We build body-welding lines for car plants and buy our robots on yearly contracts. We need a floor-mounted six-axis industrial robot arm for spot-welding guns and panel handling; our own cabinet drives it.

1. Volume: 800 arms a year, at about 24,000 dollars each ex works, without the cabinet.
2. Payload: 130 kg, its centre of mass up to 300 mm ahead of the tool face, or 300 mm off the tool axis close to the face.
3. Reach: 2,650 mm from the turning axis to the wrist centre, all round the base with no dead sector.
4. Top speeds, base to tool: 130, 130, 130, 215, 180 and 300°/s.
5. Return to a taught point within ±0.3 mm.
6. Mass: no more than 1,300 kg.
7. Supply: 200 V three-phase, 7.5 kVA. Every joint must hold with the power off.
8. With the hand straight, the wrist and the last half metre of forearm must pass through a 350 mm round opening.
9. Tool face: the outer bolt circle of ISO 9409-1-125-6-M10 and a 63 mm recess. Our older tools also need six M10 and two 9 mm pins on a 92 mm circle.
10. Our gun hoses run along the forearm: keep the arm's own cables off it and give us M8 fixing points. Bring 24 signal cores (M24 socket) and 6 bar air (G3/8) from base to elbow.
11. Weld-shop dust and spatter. Grease must stay in at any attitude.
12. Our fitters change drive units on site. Spares must fit without machining. Routine upkeep must not lose the joint positions.
13. The maker is a machine builder with a foundry and a machine shop. Pieces well over a metre long do not fit its standard mills, and time on its one large mill is scarce.

**Design reasoning**

## What the payload asks of each joint

The payload weighs 130 × 9.81 = 1,275 N. I put the wrist centre 225 mm behind the tool face, so the load acts up to 525 mm ahead of it.

- Bend and roll: 1,275 × 0.525 = 669 N m, about 700 with the hand's own weight.
- Twist: 1,275 × 0.3 = 383 N m.
- Elbow, forearm level: 1,275 × 1.775 = 2,263 N m. Forearm and wrist add about 1,200 (estimate).
- Shoulder, at full reach: 1,275 × 2.89 = 3,690 N m from the payload alone, about 7,900 with the arm (estimate).

The links are 1,150 and 1,250 mm, and the shoulder stands 285 mm ahead of the turning axis. At 76° of forward lean the reach is 285 + 1,150 sin 76° + 1,250 = 2,651 mm.

## Three choices that shape the arm

| Problem | Option | Result |
|---|---|---|
| Shoulder weight | Larger motor | 7,900 / (171 × 0.85) = 54 N m, nearly twice the other main motors; costs more and strains the supply |
| | Counterweight 0.5 m behind the axis | 4,180 / (9.81 × 0.5) = 850 kg; breaks the mass limit |
| | **Spring balancer** | Lets one motor size serve axes 1 to 3 |
| Wrist drives | Bend motor on its reducer | Reaches 296 mm off the centre line; the opening allows 175 |
| | **Motors at the elbow, shafts through the forearm** | Sweeps a 304 mm circle; no cable on the forearm |
| Full circle | Fixed stop | Lug and post meet at about ±171° |
| | **Sliding stop** | Moves 64 mm either way; its cushions meet at ±184° |

## Balancing the shoulder

Three nested springs pull a crank pin 110 mm behind the shoulder axis. Their rates are 64 + 48 + 20 = 132 N/mm. At full forward lean they are squeezed by about 287 mm, which gives 38 kN and 38 kN × 0.110 m = 4,180 N m. With the arm upright the rod points at the shoulder axis and gives no torque.

The pin is 50 mm thick. At the mouth of its seat it bends at 38,000 × 21 / (π × 50³ / 32) = 65 MPa. It is pressed 0.04 mm tight into a seat 58 mm deep, since a loose pin would work in the aluminium as the pull swings.

## Drives

Two motor sizes keep the price down: 28.4 N m for axes 1 to 3 and 8.34 N m for the wrist. Cycloidal reducers with preloaded main bearings serve the repeatability and carry the joints. Rated torque is motor × ratio × 0.85, capped by the reducer.

| Axis | Ratio | Motor rpm at top speed | Static need, N m | Rated, N m | Peak, N m |
|---|---|---|---|---|---|
| Turn | 170 | 3,683 | none | 3,136 | 7,840 |
| Shoulder | 171 | 3,705 | 3,750 after the balancer, at about 40° of lean (estimate) | 4,128 | 10,320 |
| Elbow | 171 | 3,705 | about 3,500 | 3,724 | 9,310 |
| Roll | 107.8 | 3,863 | about 700 | 764 | 1,950 |
| Bend | 116.6 | 3,498 | about 700 | 827 | 2,075 |
| Twist | 72.6 | 3,630 | 383 | 515 | 1,300 |

The motors run to 4,000 rpm. The main brakes hold 43 × 171 = 7,350 N m at shoulder and elbow; the bend brake holds 13 × 116.6 = 1,516 N m, roll's 1,401 and twist's 944.

## Three shafts in one forearm

Each wrist motor drives a 110-tooth wheel from a 50-tooth pinion, module 2. The roll motor needs an idler between them: at the plain 160 mm centre distance, level with the forearm, it would run into the elbow motor. The roll tube ends at a reducer at the front of the forearm. The twist tube and bend shaft run on through it to mitre gears in the wrist's neck, then through spur gears in one cheek.

The twist and bend wheels run in their own bearings, and their shafts only slide into them on keys. The wheels' tooth forces therefore do not bend these two shafts, and the wrist pulls out forwards with both once ten M8 screws are out.

## Reducers that can be exchanged

Two close pins beside a spigot would need each reducer reamed with its mate. In the wrist, each reducer's first pin therefore enters a radial slot 8.05 mm wide and the second a free 8.5 mm hole. The bolts should carry the torque, but that isn't shown. The bend joint has 7 × 38 kN × 0.053 m × 0.15 = 2,115 N m of grip against a 2,075 peak, only 2% more on assumed friction. The neck's M8 screws, at the same stress, fall short: 12 × 24 kN × 0.045 m × 0.15 = 1,944 against 1,950, and lean on two pins. Both joints need friction shims or a lower peak in the drive data.

## Pieces, materials and processes

| Pieces | Material | Process |
|---|---|---|
| Base, guard tube, motor plate | Grey iron | Sand cast, machined |
| Turning head, balancer housing, cap, rod eye, wrist body, tilt housing | Ductile iron | Sand cast, machined |
| Lower arm, elbow housing, gear case, forearm, three covers | Aluminium A356 | Sand cast, machined |
| Roll flange | Aluminium 7075-T6 | Turned, milled |
| Gears, crank pin | 16MnCr5 | Turned, gears hobbed, hardened, ground |
| Balancer rod, trunnions, bend and cross shafts, bend input shaft | 42CrMo4 | Turned |
| Piston, tool flange, tubes, twist input shaft, idler pin and stud, support trunnion | C45 | Turned |
| Stop slider, stop rod | C45 | Milled; sawn |
| Balancer and stop springs | Spring steel | Coiled, ends ground |
| Connector plate, stop keeper, conduit guard | S235 | Laser cut, guard folded |
| Socket bracket | Aluminium 5052-H32 | Laser cut, folded |
| Conduit guide | Aluminium 6061-T6 | Sawn, milled |
| Backup board | FR4 | Etched, assembled |

Sand moulds with cores suit large hollow shapes at 800 a year, and ask for draft and 3 mm of stock on machined faces. Aluminium goes where weight loads the shoulder and elbow; the compact wrist body and tilt housing stay in iron. The lower arm is too long for the standard mills, so both its reducer seats face one way and are routed in one set-up. Only the crank pin's seat goes to the large mill.

Motors, reducers, mitre gears, bearings, seals and connectors are bought.

## Cables and hoses

The harness rises through the hollow turning reducer and twists freely over at least 0.8 m, which asks 180 / 0.8 = 225° a metre. Ten leads, including the user's signals and air, go on to the elbow in a 60 mm conduit. It is 1,580 mm long between its nuts and slides through a guide on the lower arm.

Two backup cells feed the encoders through separate diodes, so one holds the positions while the other is changed.

## Assembly and service

1. Bolt the turning reducer into the upturned head, add the base, turn both over and fit the first motor.
2. Fit the shoulder reducer, lower arm and shoulder motor.
3. Close the balancer in a press, hang it in the head, jack its eye out and pin it to the arm.
4. Build the forearm and wrist on a bench, then bolt them to the lower arm.
5. Lay the harness, grease the joints and set the zeros by the drilled marks.

## Check against the brief

| Need | Verdict |
|---|---|
| 1 Price | Not costed; to be worked out before release. Two motor sizes, the balancer, sand castings and repeated gears serve it |
| 2 Payload | Bend and twist met on static torque; shoulder, elbow and roll pass by only 6 to 10% on estimated weights, which have to be worked out from the model. The tilting load on the reducers' bearings is still to be confirmed |
| 3 Reach, full circle | Met: 2,651 mm, ±180° |
| 4 Speeds | Motor rpm suffices; to be tested under load. Missed in the heaviest lifts, where the supply allows the shoulder 97°/s and the elbow about 104 (7,500 × 0.85 / 3,500 = 1.82 rad/s), not 130: the buyer must grant more supply or less speed, and that answer is open |
| 5 Repeatability | To be tested |
| 6 Mass | Pieces about 1,160 kg, leaving 140 for harness, grease and the stronger stops and crank pin seat; to be added up again once those are drawn |
| 7 Supply, holding | Brakes met; short peaks would exceed 7.5 kVA, so the drive data must cap them in the cabinet, and don't yet; the average over a work cycle is to be tested |
| 8 Opening | Met: 304 mm |
| 9 Tool face | Met: six M10 on 125 mm and six on 92, two 9 mm pin holes on 92, recess 63 mm |
| 10 Forearm, services | Met: four M8 bosses, no arm cable on the forearm; 24-pole M24 socket and G3/8 air at base and elbow |
| 11 Dust, grease | Lip seals and closed grease rooms; to be tested. Beyond its guard the conduit lies open to spatter and needs a sleeve, which isn't in the model yet |
| 12 Spares, upkeep | Fit of drive units and backup met; elbow housing and gear case, and wrist body and gear cover, are machined together, so they are supplied in pairs; the turning reducer's screws are reached from under the base, so for that one the arm must be lifted off the floor |
| 13 Long pieces | Met: one seat on the large mill |

Trade-offs, and what must change (the model still has the weaker stops and crank pin seat):

- Lifting at the shoulder's worst pose and full speed takes 3,750 × 2.27 / 0.85 = 10 kW from the motor. That is above both the motor's continuous power and the supply, so it suits short moves only. The drive data that go with the arm must therefore cap the cabinet's draw at 7.5 kVA, which slows such lifts to 7,500 × 0.85 / 3,750 = 1.7 rad/s (97°/s) at most. The cap can be raised only if the buyer's supply bears the peaks.
- The stops take a slow overrun. At full speed the controller and brakes must stop the arm, and the wrist has no hard stops. A runaway could break them. ISO 10218-1 asks that the stops of axes 1 to 3 halt the arm at full load and speed, and this need is missed: at full reach the payload alone brings 130 × 2.89² × 2.27² / 2 = 2,800 J to the shoulder's stop. Even if its 14 mm of rubber gave by half, it would have to bear 2,800 / 0.007 = 400 kN on average. Before release, the energy of the whole arm on each axis, buffers with a longer stroke and lugs that carry them have to be worked out.
- The crank pin's aluminium seat works at up to about 95% of its fatigue limit (estimate), so it needs an endurance test. If it broke at full reach, about 7,900 N m would overcome the brake and the arm would fall, so the seat needs real margin before release, and this need is missed. The pin has to pass through the eye's bearing, so it cannot be thicker at its seat, and the holes for the shoulder reducer's screws leave only about 11 mm of metal beside the seat's inner end. An iron bush, and a screw pattern that makes room for it, have to be worked out.
- Near the ends of travel the conduit may bend to about 156 mm radius (estimate), so I buy it in a highly flexible grade. The 17 mm motor lead inside then bends at about 9 diameters; its life there is to be tested.
- Two gear-case screws lie behind the elbow reducer, so that case is opened only on a bench.

design.py (build123d, millimetres) builds the pieces and their assembly, and ends with product, the parts list, where each made piece names the folder of its shop programs. Part 1 of 5:

FILE: design.py
"""Six-axis industrial robot arm: 130 kg payload, 2,650 mm reach, 1,300 kg."""

import math
from collections import namedtuple
from functools import cache

from build123d import *


# ---------------------------------------------------------------- axes and pose
SHOULDER_X, SHOULDER_Z = 285, 650
LOWER_ARM, FOREARM, HAND = 1150, 1250, 225
TURN, LEAN, PITCH, BEND = -18, -21, 14, -42  # as it stands; plus turns the head left, the lower arm forward, forearm and hand upward
LEAN_RANGE = (-60, 76)
ELBOW_RANGE = (-54, 190)  # from square to the lower arm; with the lean, -130 to +250 against the horizon
BEND_RANGE = 130

# ---------------------------------------------------------------- fits and standards
STOCK = 3  # on cast faces that are machined
PLAY, WIDE_PLAY = 0.04, 0.12  # off a spigot; off a large one in a milled seat
SEAT_PLAY = 0.06  # on a milled seat, since the spigot in it is bought
END_PLAY = 0.15  # beside a bearing that is shut in
FIT, HUB = 0.02, 0.025  # off a ground sliding seat; off the bore of a pressed hub
LEAD = 0.8  # lead-in chamfer
DRAFT = 1.5
BACKLASH = 0.1
COARSE = {3: 0.5, 4: 0.7, 6: 1, 8: 1.25, 10: 1.5, 12: 1.75, 16: 2, 20: 2.5, 24: 3}  # ISO 261
CLEAR = {3: 3.4, 4: 4.5, 6: 6.6, 8: 9, 10: 11, 12: 13.5, 16: 17.5}  # ISO 273, medium
CAP = {3: (5.5, 2.5), 4: (7, 3), 6: (10, 5), 8: (13, 6), 10: (16, 8), 12: (18, 10), 16: (24, 14)}  # ISO 4762: head, key
SINK = {6: 11, 8: 14, 10: 17.5, 12: 20, 16: 26}
WASHER = {10: (10.5, 20, 2), 12: (13, 24, 2.5)}  # ISO 7089, 300 HV
KEYWAY = {5: (3, 2.3, 5), 6: (3.5, 2.8, 6), 8: (3.1, 2, 5), 10: (5, 3.3, 8)}  # DIN 6885, by width: depth in shaft and in hub, height; 8 is the low form, for tubes
GREASE, AIR, SOCKET, SWITCH = (10, 1), (16.66, 1.337), (24, 1.5), (12, 1)  # M10 x 1, G3/8, M24 x 1.5, M12 x 1
PORT_DEPTH, PORT_RECESS, PASSAGE_D = 10, 20, 8
CUT, CENTRE = Mode.SUBTRACT, [(0, 0)]

# Machined features. `at` is a plane whose z is the feature's axis; levels are measured along it, and the tool comes in at the mouth.
Seat = namedtuple("Seat", "name at d mouth floor cored hole fit island", defaults=(0, 0, False, 0))  # cored: open above the floor; hole: open through it; island: left standing
Spigot = namedtuple("Spigot", "name at d mouth floor outer")
Flat = namedtuple("Flat", "name at box mouth floor corner", defaults=(0,))  # with a corner radius, the tool stays inside the box
Pocket = namedtuple("Pocket", "name at box mouth floor corner")  # closed all round; its length lies along x
Holes = namedtuple("Holes", "name at spots d mouth floor kind pitch", defaults=("drill", 0))
Keyseat = namedtuple("Keyseat", "d width length middle")
Bolts = namedtuple("Bolts", "m length spots head face")  # levels under the heads and where the thread begins
Gear = namedtuple("Gear", "module teeth z0 z1")
Mitre = namedtuple("Mitre", "teeth face key tips front hub")  # tips, front: the levels at which its teeth and its body begin; hub: its outline from the heel round into the bore
Bearing = namedtuple("Bearing", "bore outer width rows clearance grams")
Motor = namedtuple("Motor", "square flange pilot circle m body stator brake encoder shaft reach key rotor stack")
Reducer = namedtuple("Reducer", "out thick body flange f0 f1 start length barrel ring sleeve bore key s0 s1 seal")


def on_x(y=0, z=0):
    return Plane((0, y, z), (0, 1, 0), (1, 0, 0))


def on_y(x=0, z=0):
    return Plane((x, 0, z), (1, 0, 0), (0, 1, 0))


def on_z(x=0, y=0):
    return Plane((x, y, 0), (1, 0, 0), (0, 0, 1))


def back(at):
    return Plane(at.origin, at.x_dir, -at.z_dir)


def polar(r, angle, centre=(0, 0)):
    return centre[0] + r * math.cos(math.radians(angle)), centre[1] + r * math.sin(math.radians(angle))


def radial(x, angle, centre=(0, 0)):
    return Plane((x, *centre), (1, 0, 0), (0, *polar(1, angle)))


def circle_of(count, d, first=0):
    return [polar(d / 2, first + 360 * k / count) for k in range(count)]


def corners_of(w, h, r=None, centre=(0, 0)):
    return [(centre[0] + i * w / 2, centre[1] + j * h / 2, *([r] if r else [])) for i, j in ((-1, -1), (1, -1), (1, 1), (-1, 1))]


def centred(w, h):
    return -w / 2, -h / 2, w / 2, h / 2


def sign(v):
    return 1 if v > 0 else -1


def tapped(name, b, at=Plane.XY, through=None):
    """The threads that the bolts b go into; through: the thickness of a wall that is tapped right through."""
    depth = through or math.ceil(b.length - abs(b.face - b.head) + 1.5 * COARSE[b.m])
    return Holes(name, at, b.spots, b.m, b.face, b.face + sign(b.face - b.head) * depth, "tap through" if through else "tap", COARSE[b.m])


def passing(name, b, at=Plane.XY):
    return Holes(name, at, b.spots, CLEAR[b.m], b.head, b.face)


def sunk(name, b, mouth, at=Plane.XY):
    return Holes(name, at, b.spots, SINK[b.m], mouth, b.head, "sink")


def port(name, at, spots, mouth, floor, thread=GREASE):
    return Holes(name, at, spots, thread[0], mouth, floor, "tap through", thread[1])


def deep_port(name, at, mouth, end):
    """A short thread for a nipple or plug, and the passage from it to the grease room."""
    thread_end = mouth + sign(end - mouth) * PORT_DEPTH
    return [Holes(name, at, CENTRE, GREASE[0], mouth, thread_end, "tap", GREASE[1]), Holes(f"passage of the {name}", at, CENTRE, PASSAGE_D, mouth, end)]


def sunk_port(name, at, skin, mouth, end):
    return [Holes(f"recess of the {name}", at, CENTRE, PORT_RECESS, skin, mouth, "sink"), *deep_port(name, at, mouth, end)]


def pin_holes(spots, d, at, face, way):
    """Reamed holes for half of each drive pin."""
    return Holes("drive pins", at, spots, d, face, face + way * (DRIVE_PIN[1] / 2 + 0.5), "ream")


def pin_seats(spots, at):
    """In a face that a reducer's spigot centres: the first drive pin clocks it in a radial slot, and the second bears only in a crash."""
    hole = pin_holes(spots[1:], PIN_FREE, at, 0, -1)._replace(kind="sink")
    first = at.from_local_coords(spots[0])
    return [Pocket("slot of the drive pin", Plane(first, first - at.origin, at.z_dir), centred(*PIN_SLOT[:2]), hole.mouth, hole.floor, PIN_SLOT[2]), hole]


def zero_mark(at, skin, spot=(0, 0)):
    return Holes("zero mark", at, [spot], MARK[0], skin, skin - MARK[1], "dot")


def broken(points, edge=0.5):
    """A turned outline (d, z), running anticlockwise, with its square outside corners chamfered."""
    out, p = [], [Vector(d / 2, z) for d, z in points]
    for a, b, c in zip(p[-1:] + p, p, p[1:] + p[:1]):
        u, v = (b - a).normalized(), (c - b).normalized()
        size = round(min(edge, 0.4 * (b - a).length, 0.4 * (c - b).length), 1)
        out += [b - u * size, b + v * size] if b.X > 0 and u.cross(v).Z > 0.99 else [b]
    return [(round(2 * q.X, 3), round(q.Y, 3)) for q in out]


def stepped(start, outside, inside=(), edge=0.5):
    """A turned outline from steps (d, level where the step ends), outside and in the bore."""
    def run(steps):
        points = [(d, z) for (d, end), begin in zip(steps, [start, *(s[1] for s in steps)]) for z in (begin, end)]
        return [p for p in points if points.count(p) == 1]
    return broken(run(outside) + run(inside or [(0, outside[-1][1])])[::-1], edge)


# ---------------------------------------------------------------- bought drives
MAIN_MOTOR = Motor(180, 18, 114.3, 200, 12, 172, 150, 208, 258, 35, 65, 10, 100, 100)  # 4.5 kW
WRIST_MOTOR = Motor(130, 12, 110, 145, 8, 124, 110, 155, 195, 22, 58, 6, 72, 62)  # 1.3 kW
MAIN_TORQUE, WRIST_TORQUE, EFFICIENCY = (28.4, 71), (8.34, 23.3), 0.85  # rated and peak, N m
TOP_RPM = 4000  # of both motors; the joints' top speeds take 3,500 to 3,870
MOTOR_PILOT, MOTOR_BEARING, SHAFT_THREAD = 4, 14, 24
POWER_PLUG, ENCODER_PLUG, PLUG_THREAD = (35, 41, 45), (16, 22, 35), 10  # thread, outside, length
TURN_REDUCER = Reducer(300, 34, 370, 430, 45, 75, 8, 95, 280, 22, 129, 88, 0, 40, 112, (300, 320, 8))
SHOULDER_REDUCER = Reducer(290, 34, 328, 370, 55, 85, 8, 120, 270, 20, 56, 35, 10, 60, 132, (290, 310, 8))
ELBOW_REDUCER = Reducer(220, 30, 250, 295, 100, 124, 8, 131, 200, 19, 56, 35, 10, 70, 156, (220, 240, 8))
ROLL_REDUCER = Reducer(156, 18, 150, 190, 19, 59, 19, 88, 112, 12, 64, 50, 8, 39, 88, (118, 138, 8))
BEND_REDUCER = Reducer(136, 18, 170, 204, 25, 49, 8, 49, 130, 11, 34, 15, 5, 6, 48, (136, 156, 8))
TWIST_REDUCER = Reducer(108, 22, 124, 160, 4, 34, 4, 54, 88, 10, 44, 30, 8, 24, 54, (108, 124, 8))
RATIO = {"turn": 85, "shoulder": 171, "elbow": 171, "roll": 49, "bend": 53, "twist": 33}
BEARINGS = {"3905": Bearing(25, 42, 13, 2, "C3", 62), "6002": Bearing(15, 32, 9, 1, "C3", 30), "6006-2RS": Bearing(30, 55, 13, 1, "C4", 116), "6201": Bearing(12, 32, 10, 1, "C3", 37), "4202-2RS": Bearing(15, 35, 14, 2, "C4", 71),
            "6816-2RS": Bearing(80, 100, 10, 1, "C3", 150), "6910": Bearing(50, 72, 12, 1, "C4", 130), "6910-2RS": Bearing(50, 72, 12, 1, "C4", 130)}  # C3 where one ring is pressed, C4 where both are
D12, D15, D20, D30, D45, D50, UNDER_MITRE = 12.008, 15.011, 20.011, 30.011, 45.02, 50.011, 30.035  # ground seats: k5 and m5, and r5 under a large mitre
B21, B35, B42, B55, B72, B100 = 20.985, 34.99, 41.988, 54.985, 71.989, 99.98  # seats of pressed outer rings, M6 and N7
CIRCLIP = (44.5, 1.85, 1.75)  # DIN 472, 42: groove diameter and width, ring thickness
DRIVE_PIN = (8, 20)  # two hardened dowels in each bolted joint of the wrist clock it and back up its bolts at peak torque
PIN_TIGHT, PIN_SLIDING, PIN_POSITION = 7.98, 8.03, 0.02  # their holes in the piece that keeps them; in the neck, those in its mate and the zone in which each lies
PIN_SLOT, PIN_FREE = (12, 8.05, 3.5), 8.5  # a reducer's pins meet a radial slot (long, wide, corner radius) and a wide hole
MARK = (4, 1)  # zero marks: two drilled dots stand in line when the axis is at zero
PAD, PAD_PLATE, OVERRUN = (48, 36, 18), 4, 1.5  # the stop pads of shoulder and elbow, met so many degrees past each end of the range
PAD_BOLTS = Bolts(6, 16, [(-13, -7), (13, 7)], PAD_PLATE, 0)

# ---------------------------------------------------------------- base
FOOT_H, BASE_TOP, BASE_REAR = 40, 95, -448
FOOT_HALF = [(BASE_REAR, -272), (-345, -272, 15), (-310, -335, 30), (-110, -335, 60), (-20, -305, 80), (50, -305, 40), (100, -325, 60), (315, -310, 30), (352, -265, 30), (352, -175, 30), (292, -110, 60)]
FOOT = FOOT_HALF + [(c[0], -c[1], *c[2:]) for c in FOOT_HALF[::-1]]
PEDESTAL = [(0, 30), (560, 30), (490, 62, 60), (450, BASE_TOP, 22), (340, BASE_TOP), (330, BASE_TOP + STOCK), (0, BASE_TOP + STOCK)]
BOX_W, BOX_H, BOX_FRONT, BOX_WALL = 380, 158, -115, 20
BASE_ROOM, BASE_CEILING, TUNNEL_W, TUNNEL_H, TUNNEL_X = 370, 55, 200, 58, -225
TURN_AXIS = Plane.XY.offset(BASE_TOP - 5)
TURN_OUT = Bolts(16, 60, circle_of(18, 240), BASE_CEILING - TURN_AXIS.origin.Z, 0)
TURN_CASE = Bolts(12, 50, circle_of(16, 400, 8.75), TURN_REDUCER.f0, TURN_REDUCER.f1)
ANCHORS = [(x, s * y) for x, y in ((305, 215), (250, 275), (-270, 290), (-190, 290)) for s in (-1, 1)]
BASE_DOWELS = [(170, 280), (-340, -235)]
EARTH_HOLES = [(x, s * y) for x, y in ((-400, 235), (255, 190)) for s in (-1, 1)]
BASE_DRAINS = circle_of(6, 320, 30)
TUBE_D, TUBE_BORE, TUBE_TOP = 80, 72, 266
TUBE_BOLTS = Bolts(6, 16, circle_of(4, 104, 45), BASE_CEILING - 6, BASE_CEILING)
GUARD_TUBE = stepped(TUBE_BOLTS.head, [(120, BASE_CEILING), (TUBE_D - PLAY, TUBE_TOP)], [(TUBE_BORE, TUBE_TOP)], 1)
CABLE_BUSH = [(66, -100, 1), (TUBE_BORE, -100), (TUBE_BORE, 0), (79, 0), (79, 3, 1), (66, 3, 4)]  # one from each mouth lines the tube
PLATE_W, PLATE_H, PLATE_T, HATCH = 360, 134, 4.76, (310, 96)
PLATE = Plane((BASE_REAR, 0, 85), (0, -1, 0), (-1, 0, 0))
PLATE_BOLTS = Bolts(6, 16, corners_of(334, 114) + corners_of(110, 114), PLATE_T, 0)
INLETS, INLET_CUT, INLET_FLANGE, INLET_LEVERS = [(-78, -22), (78, -22)], (108, 35), (140, 43, 4), 57  # power and signal: bulkhead housings size 24B, end to end
INLET_BOLTS = Bolts(4, 8, corners_of(130, 32), PLATE_T + INLET_FLANGE[2], PLATE_T)
USER_SPOT, AIR_SPOT, SOCKET_TAIL = (-60, 29), (-110, 29), 14
BOARD_SIZE, BOARD_SPOT, BOARD_HOLES, STANDOFF = (80, 44, 1.6), (100, 24), (70, 34), 10
BOARD_SOCKETS = [(-26, 0), (26, 0), (16, 0)]  # to the encoders, and from each cell
BATTERY_SIZE, BATTERY_SPOT, BATTERY_SCREWS, BATTERY_LID = (76, 36, 18), (10, 29), [(-33, 0), (33, 0)], 2.5  # a box on the outside of the plate
CELL, CELL_PITCH, BATTERY_FLOOR, BATTERY_NOZZLE = (14.5, 50.5), 15, 3, 7  # IEC size AA; the box's leads pass the plate in a nozzle
CELL_LEADS = [(-1.7, 46), (1.7, 40)]  # each cell has its own, to a diode of its own: place in the nozzle, height over the board
SLIDE_X, SLIDE_Z, SLIDE_TRAVEL = -291, (139, 159), 64  # floating stop of axis 1: the head's lug pushes a slider, which meets its cushion at 184 degrees either way
SLIDE = Plane((SLIDE_X, 0, 0), (0, 1, 0), (0, 0, 1))
SLIDER_FOOT, SLIDER_POST, CUSHION = (80, 44.45, 19.5), (36, 30, 62), (36, 40, 18)  # along, across, high; the foot is as wide as its bar, 1 3/4 inch; the cushions have room to bulge
SLIDE_WAY = (SLIDER_FOOT[0] + 2 * (SLIDE_TRAVEL + CUSHION[0]), 45.2)
STOP_ROD, STOP_ROD_Z, STOP_SPRING = (7.938, SLIDE_WAY[0] - 1), 9.5, (1, 11, 44, 200)  # two springs on a rod bring the slider back to the middle: wire, outside, active coils, free length
SPRING_BORE, SPRING_IN_SLIDER, SPRING_IN_CUSHION = 12, 34, 30
STOP_SPRING_FITTED = SPRING_IN_SLIDER + SLIDE_TRAVEL + SPRING_IN_CUSHION
KEEPER, KEEPER_SLOT = (322, 92, 9.53), (SLIDER_POST[0] + 2 * SLIDE_TRAVEL + CUSHION[0], SLIDER_POST[1] + 2)
KEEPER_BOLTS = Bolts(8, 25, [(u, v) for u in (-105, -45, 45, 105) for v in (-34, 34)], SLIDE_Z[1] + KEEPER[2], SLIDE_Z[1])
SWITCH_SPOTS, SWITCH_Z, SWITCH_H = [(-93, 14), (93, 14)], 122, 22  # beside the springs; the slider covers one while the head is past 181.5 degrees
SWITCH_THREAD = SLIDE_Z[0] - 1 - SWITCH_Z
BASE_DRAIN_ANGLE, BASE_DRAIN_Z, BASE_DRAIN_R = 110, 78, (48, 140, 228)  # a groove under the carrier, then down and out
EARTH_BOLT = Bolts(6, 12, [(-354, 148)], BOX_H - BOX_WALL - 1.5, BOX_H - BOX_WALL)

# ---------------------------------------------------------------- turning head
HEAD_FOOT, HEAD_FOOT_D = TURN_AXIS.origin.Z + TURN_REDUCER.f1, 480
SKIRT_D, SKIRT_Z, SKIRT_WALL = 610, 205, 26
SKIRT_CHAMFER = 10
SKIRT_PAD, SKIRT_PAD_AT = (16, 48, 3), Plane((0, 0, 264), (*polar(1, 12), 0), (*polar(1, -78), 0))  # a narrow raised land on the near side
TURN_LUG, TURN_LUG_Z = [(228, -30.2), (302, -25), (302, 25), (228, 30.2)], 180  # its flanks lie flat on the slider at 184 degrees
FLOOR, DECK = (232, 262), (398, 434)
HEAD_REAR, HEAD_FRONT = -230, 356
NEAR_WALL, FAR_WALL, RING = (-305, -279), (9, 35), (-17, 85)
NEAR_OUTLINE = [(HEAD_REAR, DECK[0]), (HEAD_FRONT, DECK[0]), (HEAD_FRONT, 750, 120), (325, 828, 45), (190, 822, 60), (110, 797, 100), (-200, 776, 80), (-292, 735, 65), (-292, 640, 65), (HEAD_REAR, 590, 30)]
FAR_OUTLINE = [(HEAD_REAR, DECK[0]), (150, DECK[0]), (150, 700), (-45, 742, 25), (-75, 832, 34), (-135, 832, 34), (-160, 774, 20), (-205, 774, 80), (-292, 735, 65), (-292, 640, 65), (HEAD_REAR, 590, 30)]
WINDOW = [(-122, 618, 45), (125, 618, 40), (125, 742, 55), (-122, 738, 45)]
RING_D, RING_CROWN = 416, (280, 692, 380)
RING_WEB = [(20, DECK[0]), (HEAD_FRONT - 3, DECK[0]), (HEAD_FRONT - 3, 440, 20), (440, 530), (110, 700)]
SADDLE_PLAN = [(HEAD_FRONT - 22, -140), (HEAD_FRONT - 4, -140), (HEAD_FRONT + 2, -62, 80), (430, -6), (430, 30), (135, 30), (135, 2), (300, -55, 80)]  # the front rib widens into the ring
SADDLE_SIDE = [(130, DECK[0] + 2), (HEAD_FRONT - 4, DECK[0] + 2), (428, 490), (428, 560), (130, 560)]
SADDLE_COVE = [(0, -150), (370, -150), (370, RING[0] + 0.5, 18), (330, RING[0] + 0.5), (330, 35), (0, 35)]  # under the arm's hub
HEAD_RIBS = (5, -45, -95, -145, 172)  # between floor and deck
LIFT_HOLE, LIFT_HOLE_D, OUTLET = (262, 798), 25, (253, 460)
FAR_LIFT_HOLE = (-105, 796)  # with the near wall's hole and a thread for a hoist ring, it makes three points round the centre of mass
LIFT_BOSS, LIFT_BOSS_D, LIFT_BOSS_TOP = on_z(SHOULDER_X, sum(FAR_WALL) / 2), 44, 883
DECK_RUN = [Vector(x, y, OUTLET[1]) for x, y in ((-45, -62), (-150, -140), (-75, -238), (OUTLET[0], -170))]  # the harness lies in a slack loop up to its clip
CLIP_BORE, CLIP_RISE, CLIP_BOLTS = 39, OUTLET[1] - DECK[1], Bolts(6, 16, [(0, -34), (0, 34)], 6, 0)
HEAD_CLIPS = [Plane(DECK_RUN[2] * 0.3 + DECK_RUN[3] * 0.7, DECK_RUN[3] - DECK_RUN[2], (0, 0, 1)).offset(-CLIP_RISE), Plane((12, FAR_WALL[1], 600), (0, 0, 1), (0, 1, 0))]
TURN_WHEEL_TEETH, TURN_PINION_TEETH = Gear(3, 70, 202, 226), Gear(3, 35, 200, 228)
TURN_MOTOR_SPOT, TURN_MOTOR_Z = polar(3 * (70 + 35) / 2, 110), 268
TURN_WHEEL_BOLTS = Bolts(8, 30, circle_of(6, 108), 217, TURN_WHEEL_TEETH.z0)
TURN_WHEEL = stepped(197, [(144, 202), (216, 226)], [(TURN_REDUCER.sleeve, 202), (88, 217), (180, 226)])
TURN_PINION = stepped(200, [(111, 228), (56, TURN_MOTOR_Z - 6)], [(MAIN_MOTOR.shaft, TURN_MOTOR_Z - 6)])
MAIN_MOTOR_BOLTS = Bolts(12, 35, circle_of(4, MAIN_MOTOR.circle, 45), MAIN_MOTOR.flange, 0)
TURN_SEAL = (TUBE_D, 100, 10)
TURN_PORT = Plane((0, 0, 224), (0, 0, 1), (*TURN_MOTOR_SPOT, 0))  # through the skirt to the pinion
SHOULDER = on_y(SHOULDER_X, SHOULDER_Z)
SHOULDER_OUT_Y, SHOULDER_MOTOR_Y = -25, 116
SHOULDER_AXIS = SHOULDER.offset(SHOULDER_OUT_Y)
SHOULDER_CASE = Bolts(12, 50, circle_of(24, 349), SHOULDER_REDUCER.f1, SHOULDER_REDUCER.f0)
SHOULDER_OUT = Bolts(16, 130, [polar(115, a + 15 * (k - 2.5)) for a in (5, 125, 245) for k in range(6)], 98, 0)  # through the carrier, from the motor's side
RING_BORE = 372
MOTOR_PLATE_BOLTS = Bolts(8, 30, circle_of(8, 394, 22.5), RING[1] + 15, RING[1])
MOTOR_PLATE = stepped(RING[1] - 5, [(RING_BORE - WIDE_PLAY, RING[1]), (412, MOTOR_PLATE_BOLTS.head), (366, SHOULDER_MOTOR_Y)], [(340, 98), (MAIN_MOTOR.pilot, SHOULDER_MOTOR_Y)], 1)
MOTOR_PLATE_PORTS = [(0, 140), (0, -140)]
STOP_R, STOP_Y, STOP_LUG = 254, 7, (24, 38)  # the arm's lug spans these angles ahead of its centre line
STOP_ANGLES = (90 - STOP_LUG[1] - LEAN_RANGE[1] - OVERRUN, 90 - STOP_LUG[0] - LEAN_RANGE[0] + OVERRUN)

# ---------------------------------------------------------------- balancer
TRUNNION_X, BALANCER_Y, TRUNNION_Z, CRANK = -205, -135, 690, (-110, 9)  # the crank is in line with the trunnions when the arm is upright
BALANCER_D, BALANCER_BORE, BALANCER_REAR, BALANCER_FRONT, BALANCER_NOSE = 270, 242, -207, 205, 250
SPRING_SEAT, BUSH_END, TRUNNION_BOSS = 183, 150, 141
ROD_D, ROD_THREAD, ROD_FLATS, BUSH = 40, 24, (36, 14), (40, 44, 20)  # flats: across, long
EYE_D, EYE_W, EYE_SHANK, EYE_FOOT = 110, 36, 128, 60  # off the robot the eye's foot rests on the nose and holds the springs
EYE_BEARING, EYE_ROLLERS, EYE_FLOAT = (50, 80, 40), (59, 73, 28), 1  # SL04 5010, 102 kN and 151 kN at rest; its raceways and their width; its play on the pin each way
PISTON_FACE, PISTON_T = -549, 26  # from the crank pin
SPRINGS = {"outer": (25, 232, 6.75, 0), "middle": (20, 174, 9, 3), "inner": (14, 126, 13.5, 6)}  # wire, outside, active coils, depth in the piston
SPRING_FREE = 544
SPRING_GRADE = "51CrV4, 1400 MPa"  # EN 10089, quenched and tempered, and pressed solid once
CAP_BOLTS = Bolts(6, 25, circle_of(8, 256, 22.5), BALANCER_REAR - 12, BALANCER_REAR)
CAP_DOME = (-246, -226)  # tapped for a jacking screw, which runs the rod out to the crank pin and takes the pull off it
BALANCER_CAP = broken([(0, CAP_DOME[0]), (160, CAP_DOME[0]), (BALANCER_D - 28, CAP_BOLTS.head), (BALANCER_D, CAP_BOLTS.head), (BALANCER_D, BALANCER_REAR), (244 - WIDE_PLAY, BALANCER_REAR), (244 - WIDE_PLAY, -203), (224, -203), (150, CAP_DOME[1]), (0, CAP_DOME[1])], 1)
TRUNNION_BOLTS = Bolts(8, 16, circle_of(4, 70, 45), 161.5, 158)
TRUNNION = stepped(122, [(BUSH[0] - PLAY, TRUNNION_BOSS + 0.3), (50 - PLAY, TRUNNION_BOLTS.face), (90, BALANCER_Y - NEAR_WALL[0])], edge=1)
ROD_END, ROD_TIP, PISTON_FLOOR = PISTON_FACE - PISTON_T - 27, -EYE_SHANK + 32, PISTON_FACE - SPRINGS["inner"][3]
ROD_LOCK, ROD_TIP_D, SET_SCREW = ROD_TIP + 8, 18, (8, 10)  # two set screws on the plain tip lock the eye at whatever angle it comes tight
BALANCER_ROD = stepped(ROD_END, [(ROD_THREAD, PISTON_FLOOR), (ROD_D - PLAY, -EYE_SHANK), (ROD_THREAD, ROD_TIP), (ROD_TIP_D, ROD_LOCK + 8)], edge=1.5)
PISTON = stepped(PISTON_FACE - PISTON_T, [(234, PISTON_FACE)], [(24.5, PISTON_FLOOR), (SPRINGS["inner"][1] + 2, PISTON_FACE - SPRINGS["middle"][3]), (SPRINGS["middle"][1] + 2, PISTON_FACE)], 1)
CRANK_PIN_D, CRANK_GRIP, CRANK_LEAD = EYE_BEARING[0] - FIT, 0.04, 4  # the pin slides through the eye's bearing and is pressed into the arm
CRANK_SEAT, CRANK_BOSS_Y, CRANK_FLOOR_Y = CRANK_PIN_D - CRANK_GRIP, BALANCER_Y + EYE_BEARING[2] / 2 + EYE_FLOAT, -56
CRANK_BOSS_D, CRANK_CORE = 120, 44  # the boss ends 4 mm proud of the hub's rim
CRANK_HEAD_D, CRANK_HEAD_Y, PULLER = 58, (-160, BALANCER_Y - EYE_BEARING[2] / 2 - EYE_FLOAT), (20, 25)  # a puller's thread in the head, and its depth
CRANK_PIN = broken([(0, CRANK_HEAD_Y[0]), *((CRANK_HEAD_D, y) for y in CRANK_HEAD_Y), (CRANK_PIN_D, CRANK_HEAD_Y[1]), (CRANK_PIN_D, CRANK_FLOOR_Y - CRANK_LEAD), (CRANK_PIN_D - CRANK_LEAD / 2, CRANK_FLOOR_Y), (0, CRANK_FLOOR_Y)], 1)
CRANK_BOLT = Bolts(10, 70, [(0, 0)], CRANK_FLOOR_Y - 53, CRANK_FLOOR_Y)
ARM_FRAME, CRANK_AXIS = Pos(SHOULDER_X, 0, SHOULDER_Z) * Rot(0, LEAN, 0), on_y(*CRANK)
PIVOT, CRANK_AT = Vector(TRUNNION_X, BALANCER_Y, TRUNNION_Z), (ARM_FRAME * CRANK_AXIS.offset(BALANCER_Y).location).position
SPRING_FITTED = SPRING_SEAT - PISTON_FACE - (CRANK_AT - PIVOT).length

# ---------------------------------------------------------------- lower arm: origin on the shoulder axis, z toward the elbow
ARM_ROWS = [  # z, rear and front x, outer and inner y, rear chamfer
    (185, -58, 166, -270, -22, 16), (285, -20, 176, -270, -22, 12), (390, -24, 178, -270, -24, 14), (495, -42, 163, -270, -36, 20), (600, -64, 142, -273, -66, 28),
    (705, -84, 126, -279, -102, 32), (810, -97, 115, -284, -131, 34), (910, -104, 110, -284, -140, 34), (1010, -112, 120, -277, -139, 32), (1110, -126, 141, -268, -139, 28)]
ARM_WALL, ARM_CHAMFERS = 20, (48, 22)
ARM_CORE_R, ARM_CORE_OVER = 22, 4  # the core's rear corners: their least radius, and how far it exceeds the chamfer outside, so that the wall stays even
HUB_D, HUB_Y, DISH_Y = 320, (-110, -20), -76
ARM_NECK, NECK_Y = [(-44, 230), (-52, 150, 60), (-30, -135, 30), (75, -135, 100), (150, -30, 150), (168, 230)], (-166, -27)  # the box runs on, closed, over the hub
NECK_WEB, NECK_ROOM = [(-140, 60), (0, 60), (0, 215), (-42, 215)], [(-27, 74, 16), (58, 62, 20), (78, 0, 120), (62, -64, 90), (20, -112, 5), (64, -112, 50), (126, -22, 110), (136, 240), (-10, 240), (-27, 205, 40)]
DISH, DISH_D = on_y(-55), 215  # the room of the balancer's eye
SEAT_RECESS, HUB_PORTS, ELBOW_PORTS = (124, 8), [(-24, 36), (24, -36)], [(-46, 0), (46, 0)]  # cast into both reducer seats, it joins the grease ports to the carrier's bore
ELBOW_HUB_D, ELBOW_HUB_Y, ELBOW_OUT_Y = 300, (-274, -135), -232
ELBOW_RAW_Y = ELBOW_HUB_Y[0] - 14  # clear of the casting's belly and gate
ARM_TOP = on_y(0, LOWER_ARM)
ELBOW_OUT = Bolts(12, 50, circle_of(18, 180), -28, 0)  # on washers
ELBOW_RECESS = 230
FIXTURE_HOLES = circle_of(12, 245, 15)  # under the cover
ELBOW_COVER_BOLTS = Bolts(6, 16, circle_of(6, 266), ELBOW_HUB_Y[0] - 4, ELBOW_HUB_Y[0])
ELBOW_COVER = broken([(0, -291), (226, -291), (240, -285), (286, -285), (294, -281), (294, ELBOW_HUB_Y[0]), (ELBOW_RECESS - 0.1, ELBOW_HUB_Y[0]), (ELBOW_RECESS - 0.1, -270), (216, -270), (206, -283), (0, -283)])
CORE_HOLE = (0, 728, 44)
GUIDE_X, GUIDE_Z, GUIDE_PAD_Y = (2.2, 103.8), (479.6, 530.4), ELBOW_HUB_Y[0]  # flat bar 4 x 2 inch
CONDUIT_D, CONDUIT_X, CONDUIT_Y = 60, 40, -400
LINER_BORE, LINER_D, LINER_RIM = 62, 66, (77, 8)  # the conduit slides in two plastic shells with rounded mouths
GUARD_X, GUARD_Y, GUARD_Z, GUARD_T, GUARD_R, GUARD_CUT = (-4, 114), (-445, -277), (205, 562), 3.04, 4, (72, 335)
GUARD_LIP = 24  # its rear flange
GUIDE, GUIDE_BOX = on_y(CONDUIT_X, sum(GUIDE_Z) / 2), (-50, -34, 74, 34)
GUIDE_FOOT_BOLTS = Bolts(8, 70, [(-14, 0), (14, 0)], GUIDE_PAD_Y - 56, GUIDE_PAD_Y)
GUIDE_BOLTS = Bolts(8, 60, [(46, -13), (46, 13)], GUARD_Y[0], CONDUIT_Y)
FITTING_D, FITTING_BORE, FITTING_R, FITTING_FLANGE, FITTING_NUT = 76, 56, 52, (104, 6), 22
FITTING_BOLTS = Bolts(6, 16, [polar(45.5, a) for a in (75, 145, 215, 285)], FITTING_FLANGE[1], 0)
ELBOW_STOP_R, ELBOW_STOP_Y, ANVIL_ANGLE = 177, -117, 44.5  # a lug on the arm carries two pads; they meet anvils of the housing, above and below the forearm's line
ELBOW_STOP_ANGLES = (ELBOW_RANGE[0] - OVERRUN - ANVIL_ANGLE, ELBOW_RANGE[1] + OVERRUN + ANVIL_ANGLE - 360)

# ---------------------------------------------------------------- elbow and forearm: origin on the elbow axis, x toward the wrist
ELBOW_AXIS = on_y().offset(ELBOW_OUT_Y)
CHEEK_Y, CHEEK_D, LOBE = (-108, -70), 306, (-78, 182, 116)
ELBOW_CASE = Bolts(12, 35, circle_of(16, 272, 11.25), ELBOW_REDUCER.f0 + 12.5, ELBOW_REDUCER.f1)
ELBOW_DRAIN = (-106, 42)
WALL_X, CASE_FRONT, CASE_WALL, CASE_BOSS = (144, 160), 256, 10, 27
CASE_OUTLINE = [(-128, -263, 24), (268, -249, 24), (277, 182, 66), (55, 230, 80), (-70, 230, 66), (-70, 114, 14), (-128, 94, 24)]
CASE_EARS, CASE_EAR_D = [(-119, 78), (-119, -78)], 25  # beside the cheek
TOP_EARS = [(-67, 160, 180), (-5, 237, 90), (205, 194, 78), (286, 125, 0)]  # round the motors' flanges, where the forearm's weight pulls: y, z and the way each points
CASE_BOLTS = Bolts(10, 40, [(-110, -244), (-30, -243), (120, -239), (252, -234), (255, -110), (258, 28), (114, 201), (-113, -175), *CASE_EARS, *(ear[:2] for ear in TOP_EARS), (112, 106), (108, -106)], *WALL_X)  # on washers; the last two go into pillars
WEB_Y, CHEEK_WEB = -96, [(-66, -134), (WALL_X[0] + 5, -236), (WALL_X[0] + 5, 150), (WALL_X[0] + 0.5, 150), (WALL_X[0], 135, 14), (0, 148)]  # carries the cheek along the wall, beside the stop's way
BEAM = [(WALL_X[0] + 5, -85), (92.5, -85), (92.5, CHEEK_Y[1]), (103, CHEEK_Y[1], 10), (103, 23, 60), (121, 78, 60), (126, 140, 200), (141, 245), (WALL_X[0] + 5, 245)]  # between the wrist motors it ties the cheek to the wall
BEAM_FOOT = [(-85, 156, 5), (-57, 156, 6), (-57, 91, 16)]  # it spreads along the web, beside the motors
BEAM_PLAN = [*((y, -z, r) for y, z, r in BEAM_FOOT), (150, -91, 40), (240, -72, 20), (240, 8, 20), (139, 46, 12), (139, 91, 16), *BEAM_FOOT[::-1]]
WEB_BACKING = [(-97, 95), (-60, 95), (-60, 168), (-75, 168), (-97, 154, 6)]  # the wall runs on behind the web, up to the first ear
RIB_Y, RIB_Z, RIB_X = (79, 99), (80, 219), 44  # between the upper motors a rib stiffens the wall and carries the harness clip
RIB = [(WALL_X[0] + 5, 86), (116, 86), (88, 186, 8), (RIB_X, 190, 4), (RIB_X, 225), (WALL_X[0] + 5, 225)]
ELBOW_CLIP = Plane(Pos(WALL_X[0] + 5, sum(RIB_Y) / 2, RIB_Z[1]) * Rot(0, -DRAFT, 0) * Pos(-61, 0, 0) * Rot(0, 0, 90))
CASE_DOWELS = [(-113, -125), (257, -45)]
ROOT_ROWS = [(246, 124, -140, 156, 112, 72), (300, 122, -138, 148, 110, 72), (350, 117, -133, 130, 106, 76), (395, 102, -120, 102, 94, 80), (418, 91, -102, 90, 85, 80), (433, 84, -86, 83, 80, 80)]  # x, half width, bottom, top, upper and lower radius
ROOT_PAD, ROOT_PAD_X = corners_of(26, 24, 6, (0, 118)), (340, 376)  # a small land on its top
NOSE_X = (405, 430)
SPOUT, SPOUT_D, SPOUT_Y, SPOUT_DROOP = (219, 140), 114, -258, 30
SPOUT_WEB = [(186, 60), (258, 60), (274, 134), (186, 134)]
ROOT_RIB, CASE_BELLY = [(240, -113, -45, 25), (356, -111, -45, 20), (390, -88, -45, 16)], 222  # a bead along the near side (x, y, z, across), and the bulge under the lowest pinion
WHEEL_Z, PINION_Z, IDLER_Z, WRIST_Z, MODULE, FACE = 110, 50, 46, 36, 2, 12  # teeth
CENTRES = MODULE * (WHEEL_Z + PINION_Z) / 2
MOTOR_SPOTS = {"bend": polar(CENTRES, 86), "twist": polar(CENTRES, -86), "roll": (208, 116)}
WHEEL_TEETH = {axis: Gear(MODULE, WHEEL_Z, x, x + FACE) for axis, x in (("bend", 165), ("twist", 187), ("roll", 209))}
WRIST_MOTOR_BOLTS = Bolts(8, 25, circle_of(4, WRIST_MOTOR.circle, 45), WRIST_MOTOR.flange, 0)
PINION_X, PINION_HALF = 193, 31
END_PINION_TEETH, MIDDLE_PINION_TEETH = Gear(MODULE, PINION_Z, -29, -15), Gear(MODULE, PINION_Z, -7, 7)
END_PINION, MIDDLE_PINION = (stepped(-PINION_HALF, [(38, g.z0), (104, g.z1), (38, PINION_HALF)], [(WRIST_MOTOR.shaft, PINION_HALF)]) for g in (END_PINION_TEETH, MIDDLE_PINION_TEETH))
# Bend and twist wheel run in bearings of their own. The long shafts only slide into them, so that the wrist pulls out to the front with both
BEND_BEARINGS_X, TWIST_BEARINGS_X, BEND_HUB_X = (133, 146), (172, 209), 171
BEND_WHEEL = stepped(BEND_BEARINGS_X[0], [(D30, 159), (36, 165), (224, 177), (86, 184)], [(15, BEND_HUB_X), (72, 184)], LEAD)
TWIST_WHEEL = stepped(TWIST_BEARINGS_X[0], [(D50, 184), (56, 187), (224, 199), (56, TWIST_BEARINGS_X[1]), (D50, 221)], [(30, 221)], LEAD)
ROLL_WHEEL = stepped(TWIST_BEARINGS_X[1], [(224, 221), (86, 230), (70, 252)], [(B72, 221), (66, 223), (45 - HUB, 252)])
CASE_VENT, CASE_OUTLET = (122, 155), (140, -200)
CASE_INLETS = {"bend": (172, 90, (21, 229.8)), "twist": (193, 270, (11, -269.8)), "roll": (215, 0, (274.3, 116))}  # one feeds the teeth of each pinion: x, the way it points, and its place on the skin
INLET_RIB = (22, 54)  # it carries the lowest inlet's passage up to the teeth: wide, high
BRACKET_Y, BRACKET_Z, BRACKET_LEGS, BRACKET_T, BRACKET_R = 232, (-185, -95), (52, 72), 4.76, 8
BRACKET_BOLTS = Bolts(6, 16, [(194, -165), (194, -115)], WALL_X[0] - BRACKET_T, WALL_X[0])
BRACKET_SPOTS = [(96, -118), (96, -162)]
FOREARM_D, FOREARM_BORE, FOREARM_END, FOREARM_SPIGOT = 158, 134, 945, 100
FOREARM_BOLTS = Bolts(10, 45, circle_of(12, 124, 15), *NOSE_X)
FOREARM_BOSSES, BOSS_TOP = [(581, 270), (784, 270), (765, 90), (778, 180)], 90  # x, angle from the far side upward
ROLL_WALL, ROLL_SEAL, ROLL_PORT_X = (872, 886), (50, 72, 8), 901  # wall and seal close the roll reducer's grease room
ROLL_AXIS = back(on_x().offset(FOREARM_END + ROLL_REDUCER.f1))
ROLL_CASE = Bolts(8, 50, circle_of(12, 172, 15), ROLL_REDUCER.f0 + 9, ROLL_REDUCER.f1)
ROLL_OUT = Bolts(8, 30, [polar(69, a + 17.5 * k) for a in (90, 270) for k in range(-2, 3)], -16, 0)

# ---------------------------------------------------------------- wrist: origin where axes 4, 5 and 6 meet
CROSS_X = -MODULE * (WRIST_Z + IDLER_Z)  # the cross shafts in the neck
MITRE_SEAT, MITRE_END, MITRE_ROOM = 44, 75, 69  # from the cones' apex
MOUTH_BEARING, MITRE_STEP, FOOT_BEARING, SLEEVE_BEARING, COVER_BEARING = 37, 51, -46, 79, 106  # bearings of the bend drive
NEEDLE, NEEDLE_AT = (15, 21, 16), 96  # in the twist tube, it takes the small mitre's moment off the bend shaft's long span
NECK_X = CROSS_X - MITRE_SEAT - BEARINGS["6910"].width - END_PLAY  # the roll flange shuts the twist tube's bearing in
NECK_D, NECK_SPIGOT, BARREL_D = 107, 104, 88
NEAR_CHEEK, FAR_CHEEK, CHEEK_HALF, DRUM_D = (-77, -59), (59, 74), 50, 220
CHEEK_EDGE = [(-176, CHEEK_HALF, 8), (-122, CHEEK_HALF, 50), (-48, 90)]  # behind the drum the near cheek widens into its ring
ROLL_FACE = ROLL_AXIS.origin.X - FOREARM
ROLL_FLANGE = broken([(168, ROLL_FACE - 17), (168, -206), (126, -192), (124, -178), (111, -178), (111, NECK_X + 3), (NECK_SPIGOT, NECK_X + 3), (NECK_SPIGOT, NECK_X), (64, NECK_X), (64, ROLL_FACE), (ROLL_REDUCER.out, ROLL_FACE), (ROLL_REDUCER.out, ROLL_FACE - 17)])
NECK_BOLTS = Bolts(8, 25, circle_of(12, 90, 15), ROLL_FACE + 12, NECK_X)
ROLL_PINS, NECK_PINS, BEND_PINS, TWIST_PINS = circle_of(2, 138, 30), circle_of(2, 90, 90), [polar(53, s * 112.5) for s in (-1, 1)], circle_of(2, 88, 90)
TILT_HALF, TILT_D, TILT_HUB_D, TILT_FLATS, TILT_END = 56, 160, 148, 119, 146
BEND_AXIS = back(on_y().offset(4 - TILT_HALF))
BEND_CASE = Bolts(8, 30, circle_of(12, 187, 15), BEND_REDUCER.f1 - 9, BEND_REDUCER.f0)
BEND_OUT = Bolts(10, 55, circle_of(8, 106)[1:], 36, 0)
DRUM_BOLTS = Bolts(6, 12, circle_of(4, 190), BEND_REDUCER.f1 + 2.5, BEND_REDUCER.f1)
DRUM_COVER = broken([(DRUM_D, 26), (DRUM_D, 53), (DRUM_D - 10, 58), (174, 58), (166, 65), (0, 65), (0, 57), (150, 57), (160, BEND_REDUCER.f1), (204.3, BEND_REDUCER.f1), (204.3, 26)])
TWIST_AXIS = back(on_x().offset(TILT_END + TWIST_REDUCER.f1))
TWIST_CASE = Bolts(8, 35, circle_of(12, 142, 15), TWIST_REDUCER.f0 + 10, TWIST_REDUCER.f1)
TWIST_OUT = Bolts(12, 35, [polar(44, a) for a in (30, 150, 210, 330)], -19, 0)
TWIST_FACE, TILT_PORT_X = TWIST_AXIS.origin.X, 100

TOOL_FLANGE = stepped(TWIST_FACE - 3, [(160, HAND)], [(TWIST_REDUCER.out, TWIST_FACE), (50, HAND - 8), (63, HAND)], 1)
LARGE_MITRE = Mitre(32, 10, 8, 26, 28, [(56, 35), (56, MITRE_SEAT), (D50, MITRE_SEAT), (D50, TILT_HALF), (48, TILT_HALF + 2), (48, MITRE_END), (30, MITRE_END), (30, MITRE_STEP), (B35, MITRE_STEP)])  # its tips are faced so that the small mitres pass
SMALL_MITRE = Mitre(24, 10, 5, 16.5, 18.5, [(30, 27), (30, MOUTH_BEARING - 1.5), (21, MOUTH_BEARING - 1.5), (21, MOUTH_BEARING), (15 - HUB, MOUTH_BEARING)])
CROSS_COLLAR = 40  # the small mitre's mate sits against a collar of the cross shaft
CROSS_MITRE = SMALL_MITRE._replace(key=6, hub=[(33, 27), (33, CROSS_COLLAR), (20 - HUB, CROSS_COLLAR)])
SLEEVE_TEETH, BEND_GEAR_TEETH, IDLER_TEETH = Gear(MODULE, WRIST_Z, 76, 88), Gear(MODULE, WRIST_Z, 92, 104), Gear(MODULE, IDLER_Z, 2, 14)
IDLER_Y, IDLER_COLLAR, ROLL_IDLER_X = 90, 2.7, 207
IDLER_BAR, IDLER_SHOULDER, IDLER_HUB, IDLER_RECESS = 28.575, IDLER_Y - FAR_CHEEK[1], (56, 19.5), (64, 20.5)  # levels from between the two idlers; cheek and cover are recessed for their hubs
IDLER_CLIP = IDLER_COLLAR + BEARINGS["3905"].width
THIN_BAR, CROSS_BAR = 17.462, 23.812  # 11/16 and 15/16 inch; between their seats the shafts keep the bar's cold-drawn skin
HAND_SEAL = (80, 100, 7)  # outside the hand's second bearing
SUPPORT_SEAT, SUPPORT_FLANGE, SUPPORT_BEARING = 85, (94, 70), TILT_HALF - HAND_SEAL[2] - BEARINGS["6816-2RS"].width  # bearing and seal run on a fixed trunnion
SUPPORT_TRUNNION = stepped(SUPPORT_BEARING, [(80 - FIT, TILT_HALF + 0.5), (SUPPORT_SEAT + PLAY, SUPPORT_FLANGE[1]), (SUPPORT_FLANGE[0], FAR_CHEEK[1] - WIDE_PLAY)], [(B72, TILT_HALF), (66, FAR_CHEEK[1] - WIDE_PLAY)], LEAD)
GEAR_SLEEVE = stepped(MITRE_STEP, [(UNDER_MITRE, MITRE_END), (44, SLEEVE_TEETH.z0), (76, SLEEVE_TEETH.z1)], [(21.2, SLEEVE_BEARING - 1), (27, SLEEVE_BEARING), (32, SLEEVE_TEETH.z1)])
BEND_GEAR = stepped(SLEEVE_TEETH.z1 + END_PLAY, [(20.4, 89), (30, BEND_GEAR_TEETH.z0), (76, BEND_GEAR_TEETH.z1), (30, 105), (20.4, COVER_BEARING)], [(15 - HUB, COVER_BEARING)])  # its hub passes the mitres' thrust on to the bearing in the cover
IDLER = stepped(1, [(IDLER_HUB[0], IDLER_TEETH.z0), (96, IDLER_TEETH.z1), IDLER_HUB], [(38, IDLER_COLLAR), (B42, IDLER_HUB[1])])  # a lip and a circlip hold its double-row bearing
IDLER_PIN = stepped(FAR_CHEEK[0] - IDLER_Y, [(D15, -IDLER_SHOULDER), (25 - FIT, -IDLER_COLLAR), (IDLER_BAR, IDLER_COLLAR), (25 - FIT, IDLER_SHOULDER - 0.5), (D15, 27)])
STUD_REAR = WALL_X[1] - 9.5  # the roll idler's stud is pressed into the gear case, and its rear end rests in the housing's wall
IDLER_STUD = stepped(STUD_REAR - ROLL_IDLER_X, [(D15, WALL_X[1] + 0.5 - ROLL_IDLER_X), (IDLER_BAR, IDLER_COLLAR), (25 - FIT, IDLER_SHOULDER), (D15, 27)])
PIN_HOLE, PIN_SEAT, SHAFT_END = 14.97, 15.06, COVER_BEARING + BEARINGS["6002"].width
GEAR_KEY, SMALL_KEY, LARGE_KEY = Keyseat(15, 5, 16, 97), Keyseat(15, 5, 16, 27.5), Keyseat(30, 8, 22, 63.5)  # under pressed hubs; sliding hubs have longer ones
APEX = FOREARM + CROSS_X
CROSS_SHAFT = stepped(FOOT_BEARING, [(D12, FOOT_BEARING + 10), (18.5, 17), (D20, CROSS_COLLAR), (CROSS_BAR, MITRE_STEP - 2), (20.4, SLEEVE_BEARING), (D15, SHAFT_END)])
CROSS_KEYS = [Keyseat(20, CROSS_MITRE.key, 20, 29.5), GEAR_KEY]
BEND_INPUT, BEND_INPUT_KEYS = stepped(-99, [(15 - FIT, -58), (THIN_BAR, SLEEVE_BEARING), (D15, SHAFT_END)]), [Keyseat(15, 5, 36, -79), GEAR_KEY]
TWIST_INPUT, TWIST_INPUT_KEYS = stepped(MITRE_STEP, [(UNDER_MITRE, MITRE_END), (34.925, 126), (30 - FIT, 156)]), [LARGE_KEY, Keyseat(30, 8, 28, 140.5)]
BEND_SHAFT = stepped(BEND_BEARINGS_X[0], [(15 - FIT, BEND_HUB_X + 3), (THIN_BAR, APEX - NEEDLE_AT - NEEDLE[2] - 2), (D15, APEX - 18)], edge=LEAD)
BEND_SHAFT_KEYS = [Keyseat(15, 5, 36, 154), SMALL_KEY._replace(middle=APEX - SMALL_KEY.middle)]
TWIST_TUBE = stepped(TWIST_BEARINGS_X[0] + 4, [(30 - FIT, 224), (33.7, APEX - MITRE_END), (UNDER_MITRE, APEX - MITRE_STEP - 0.5)], [(19.5, APEX - NEEDLE_AT - NEEDLE[2]), (B21, APEX - MITRE_STEP - 0.5)])
TWIST_TUBE_KEYS = [Keyseat(30, 8, 28, 195), LARGE_KEY._replace(middle=APEX - LARGE_KEY.middle)]
ROLL_TUBE = stepped(224, [(D45, 252), (48, NOSE_X[0] - ROLL_SEAL[2] - 2), (D50, 417), (53.975, ROLL_WALL[0] - 4), (ROLL_REDUCER.bore - FIT, 960)], [(36, 960)])
ROLL_TUBE_KEYS = [Keyseat(45, 8, 22, 238), Keyseat(ROLL_REDUCER.bore, 8, 28, 943)]
COVER_Y, COVER_ROOF, COVER_ENDS, COVER_MIDDLE = 122, 107, 52, 64
COVER_BOLTS = Bolts(6, 45, [(x, s * v) for x, v in ((-128, 46), (-42, 53), (39, 39)) for s in (-1, 1)], COVER_ROOF, FAR_CHEEK[1])
COVER_DOWELS = [(-129, 33.5), (0, -55)]


# ================================================================ sketches and features
def outline(corners, at=Plane.XY):
    """A sketch through corners (u, v) or (u, v, radius)."""
    p, runs = [Vector(c[0], c[1]) for c in corners], []
    for a, b, c, given in zip(p[-1:] + p, p, p[1:] + p[:1], corners):
        if len(given) < 3:
            runs.append([b])
            continue
        u, v = (a - b).normalized(), (c - b).normalized()
        half = math.radians(u.get_angle(v)) / 2
        runs.append([b + u * (given[2] / math.tan(half)), b + (u + v).normalized() * (given[2] / math.sin(half) - given[2]), b + v * (given[2] / math.tan(half))])
    edges = []
    for run, after in zip(runs, runs[1:] + runs[:1]):
        edges += [Edge.make_three_point_arc(*run)] if len(run) > 1 else []
        edges.append(Edge.make_line(run[-1], after[0]))
    return at * Face(Wire(edges))


def disc(d, at=Plane.XY):
    return Face(Wire.make_circle(d / 2, at))


def half_section(points, at=Plane.XY):
    """The sketch of a turned outline (d, z) or (d, z, radius)."""
    return outline([(p[0] / 2, *p[1:]) for p in points], Plane(at.origin, at.x_dir, -at.y_dir))


def spin(points, at=Plane.XY, mode=Mode.ADD):
    return revolve(half_section(points, at), Axis(at.origin, at.z_dir), mode=mode)


def boss(d, z0, z1, at=Plane.XY, mode=Mode.ADD, taper=0):
    facing = at.offset(z0) if z1 > z0 else back(at.offset(z0))
    return extrude(disc(d, facing), abs(z1 - z0), taper=taper, mode=mode)


def ring(bore, outer, z0, z1, at=Plane.XY, mode=Mode.ADD):
    return spin([(bore, z0), (outer, z0), (outer, z1), (bore, z1)], at, mode)


def prism(corners, z0, z1, at=Plane.XY, mode=Mode.ADD):
    return extrude(outline(corners, at.offset(z0)), abs(z1 - z0), dir=at.z_dir * sign(z1 - z0), mode=mode)


def slab(corners, y0, y1, mode=Mode.ADD):
    """An outline in x and z, from y0 to y1."""
    return prism(corners, -y0, -y1, Plane.XZ, mode)


def inset(corners, by):
    """An anticlockwise outline, moved inward."""
    p, out = [Vector(c[0], c[1]) for c in corners], []
    for a, b, c, given in zip(p[-1:] + p, p, p[1:] + p[:1], corners):
        u, v = (b - a).normalized(), (c - b).normalized()
        q = b + Vector(-u.Y - v.Y, u.X + v.X) * (by / (1 + u.dot(v)))
        out.append((q.X, q.Y, *[max(r - by * sign(u.cross(v).Z), 3) for r in given[2:]]))
    return out


def drafted(corners, z0, z1, at=Plane.XY, mode=Mode.ADD, edge=0):
    """A prism that narrows from z0 to z1 by the draft, with its far edge rounded."""
    with BuildPart(mode=Mode.PRIVATE) as block:
        loft([outline(corners, at.offset(z0)), outline(inset(corners, abs(z1 - z0) * math.tan(math.radians(DRAFT))), at.offset(z1))], ruled=True)
        if edge:
            fillet(block.edges().group_by(Axis(at.origin, at.z_dir * sign(z1 - z0)))[-1], edge)
    return add(block.part, mode=mode)


def pilot(f):
    """The stock drill that goes before a tap or reamer."""
    d = f.d - (f.pitch or 0.25)
    return round(d + 0.01, 1) if d < 13 else round(2 * d - 0.01) / 2


def cutter(f):
    """The outline (d, depth) of one hole or seat."""
    d, depth = f.d, abs(f.floor - f.mouth)
    if isinstance(f, Spigot):
        return [(d - 2 * LEAD, 0), (d, LEAD), (d, depth), (f.outer, depth), (f.outer, 0)]
    if isinstance(f, Seat):
        return [(f.island, 0), *([(d + 2 * LEAD, 0), (d, LEAD)] if f.fit else [(d, 0)]), (d, depth), (f.island, depth)]
    if f.kind == "dot":
        return [(0, -1), (d, -1), (d, depth), (0, depth + 0.3 * d)]
    if f.kind in ("tap", "ream"):
        core, end = pilot(f), depth + (2 * f.pitch or 1)
        return [(0, 0), (d, 0), (d, depth), (core, depth), (core, end), (0, end + 0.3 * core)]
    return [(0, 0), (d, 0), (d, depth), (0, depth)]


def machine(*features):
    """Cuts faces, seats and holes into the part that is being built."""
    for f in features:
        if isinstance(f, (Flat, Pocket)):
            u0, v0, u1, v1 = f.box
            prism(corners_of(u1 - u0, v1 - v0, f.corner, ((u0 + u1) / 2, (v0 + v1) / 2)), f.mouth, f.floor, f.at, CUT)
            continue
        tool = Solid.revolve(half_section([(d, f.mouth + sign(f.floor - f.mouth) * z) for d, z in cutter(f)]), 360, Axis.Z)
        with Locations(*[f.at.location * Pos(*spot) for spot in getattr(f, "spots", [(0, 0)])]):
            add(tool, mode=CUT)


def keyway(bore, width, z0, z1):
    prism([(0, -width / 2), (bore / 2 + KEYWAY[width][1], -width / 2), (bore / 2 + KEYWAY[width][1], width / 2), (0, width / 2)], z0, z1, mode=CUT)
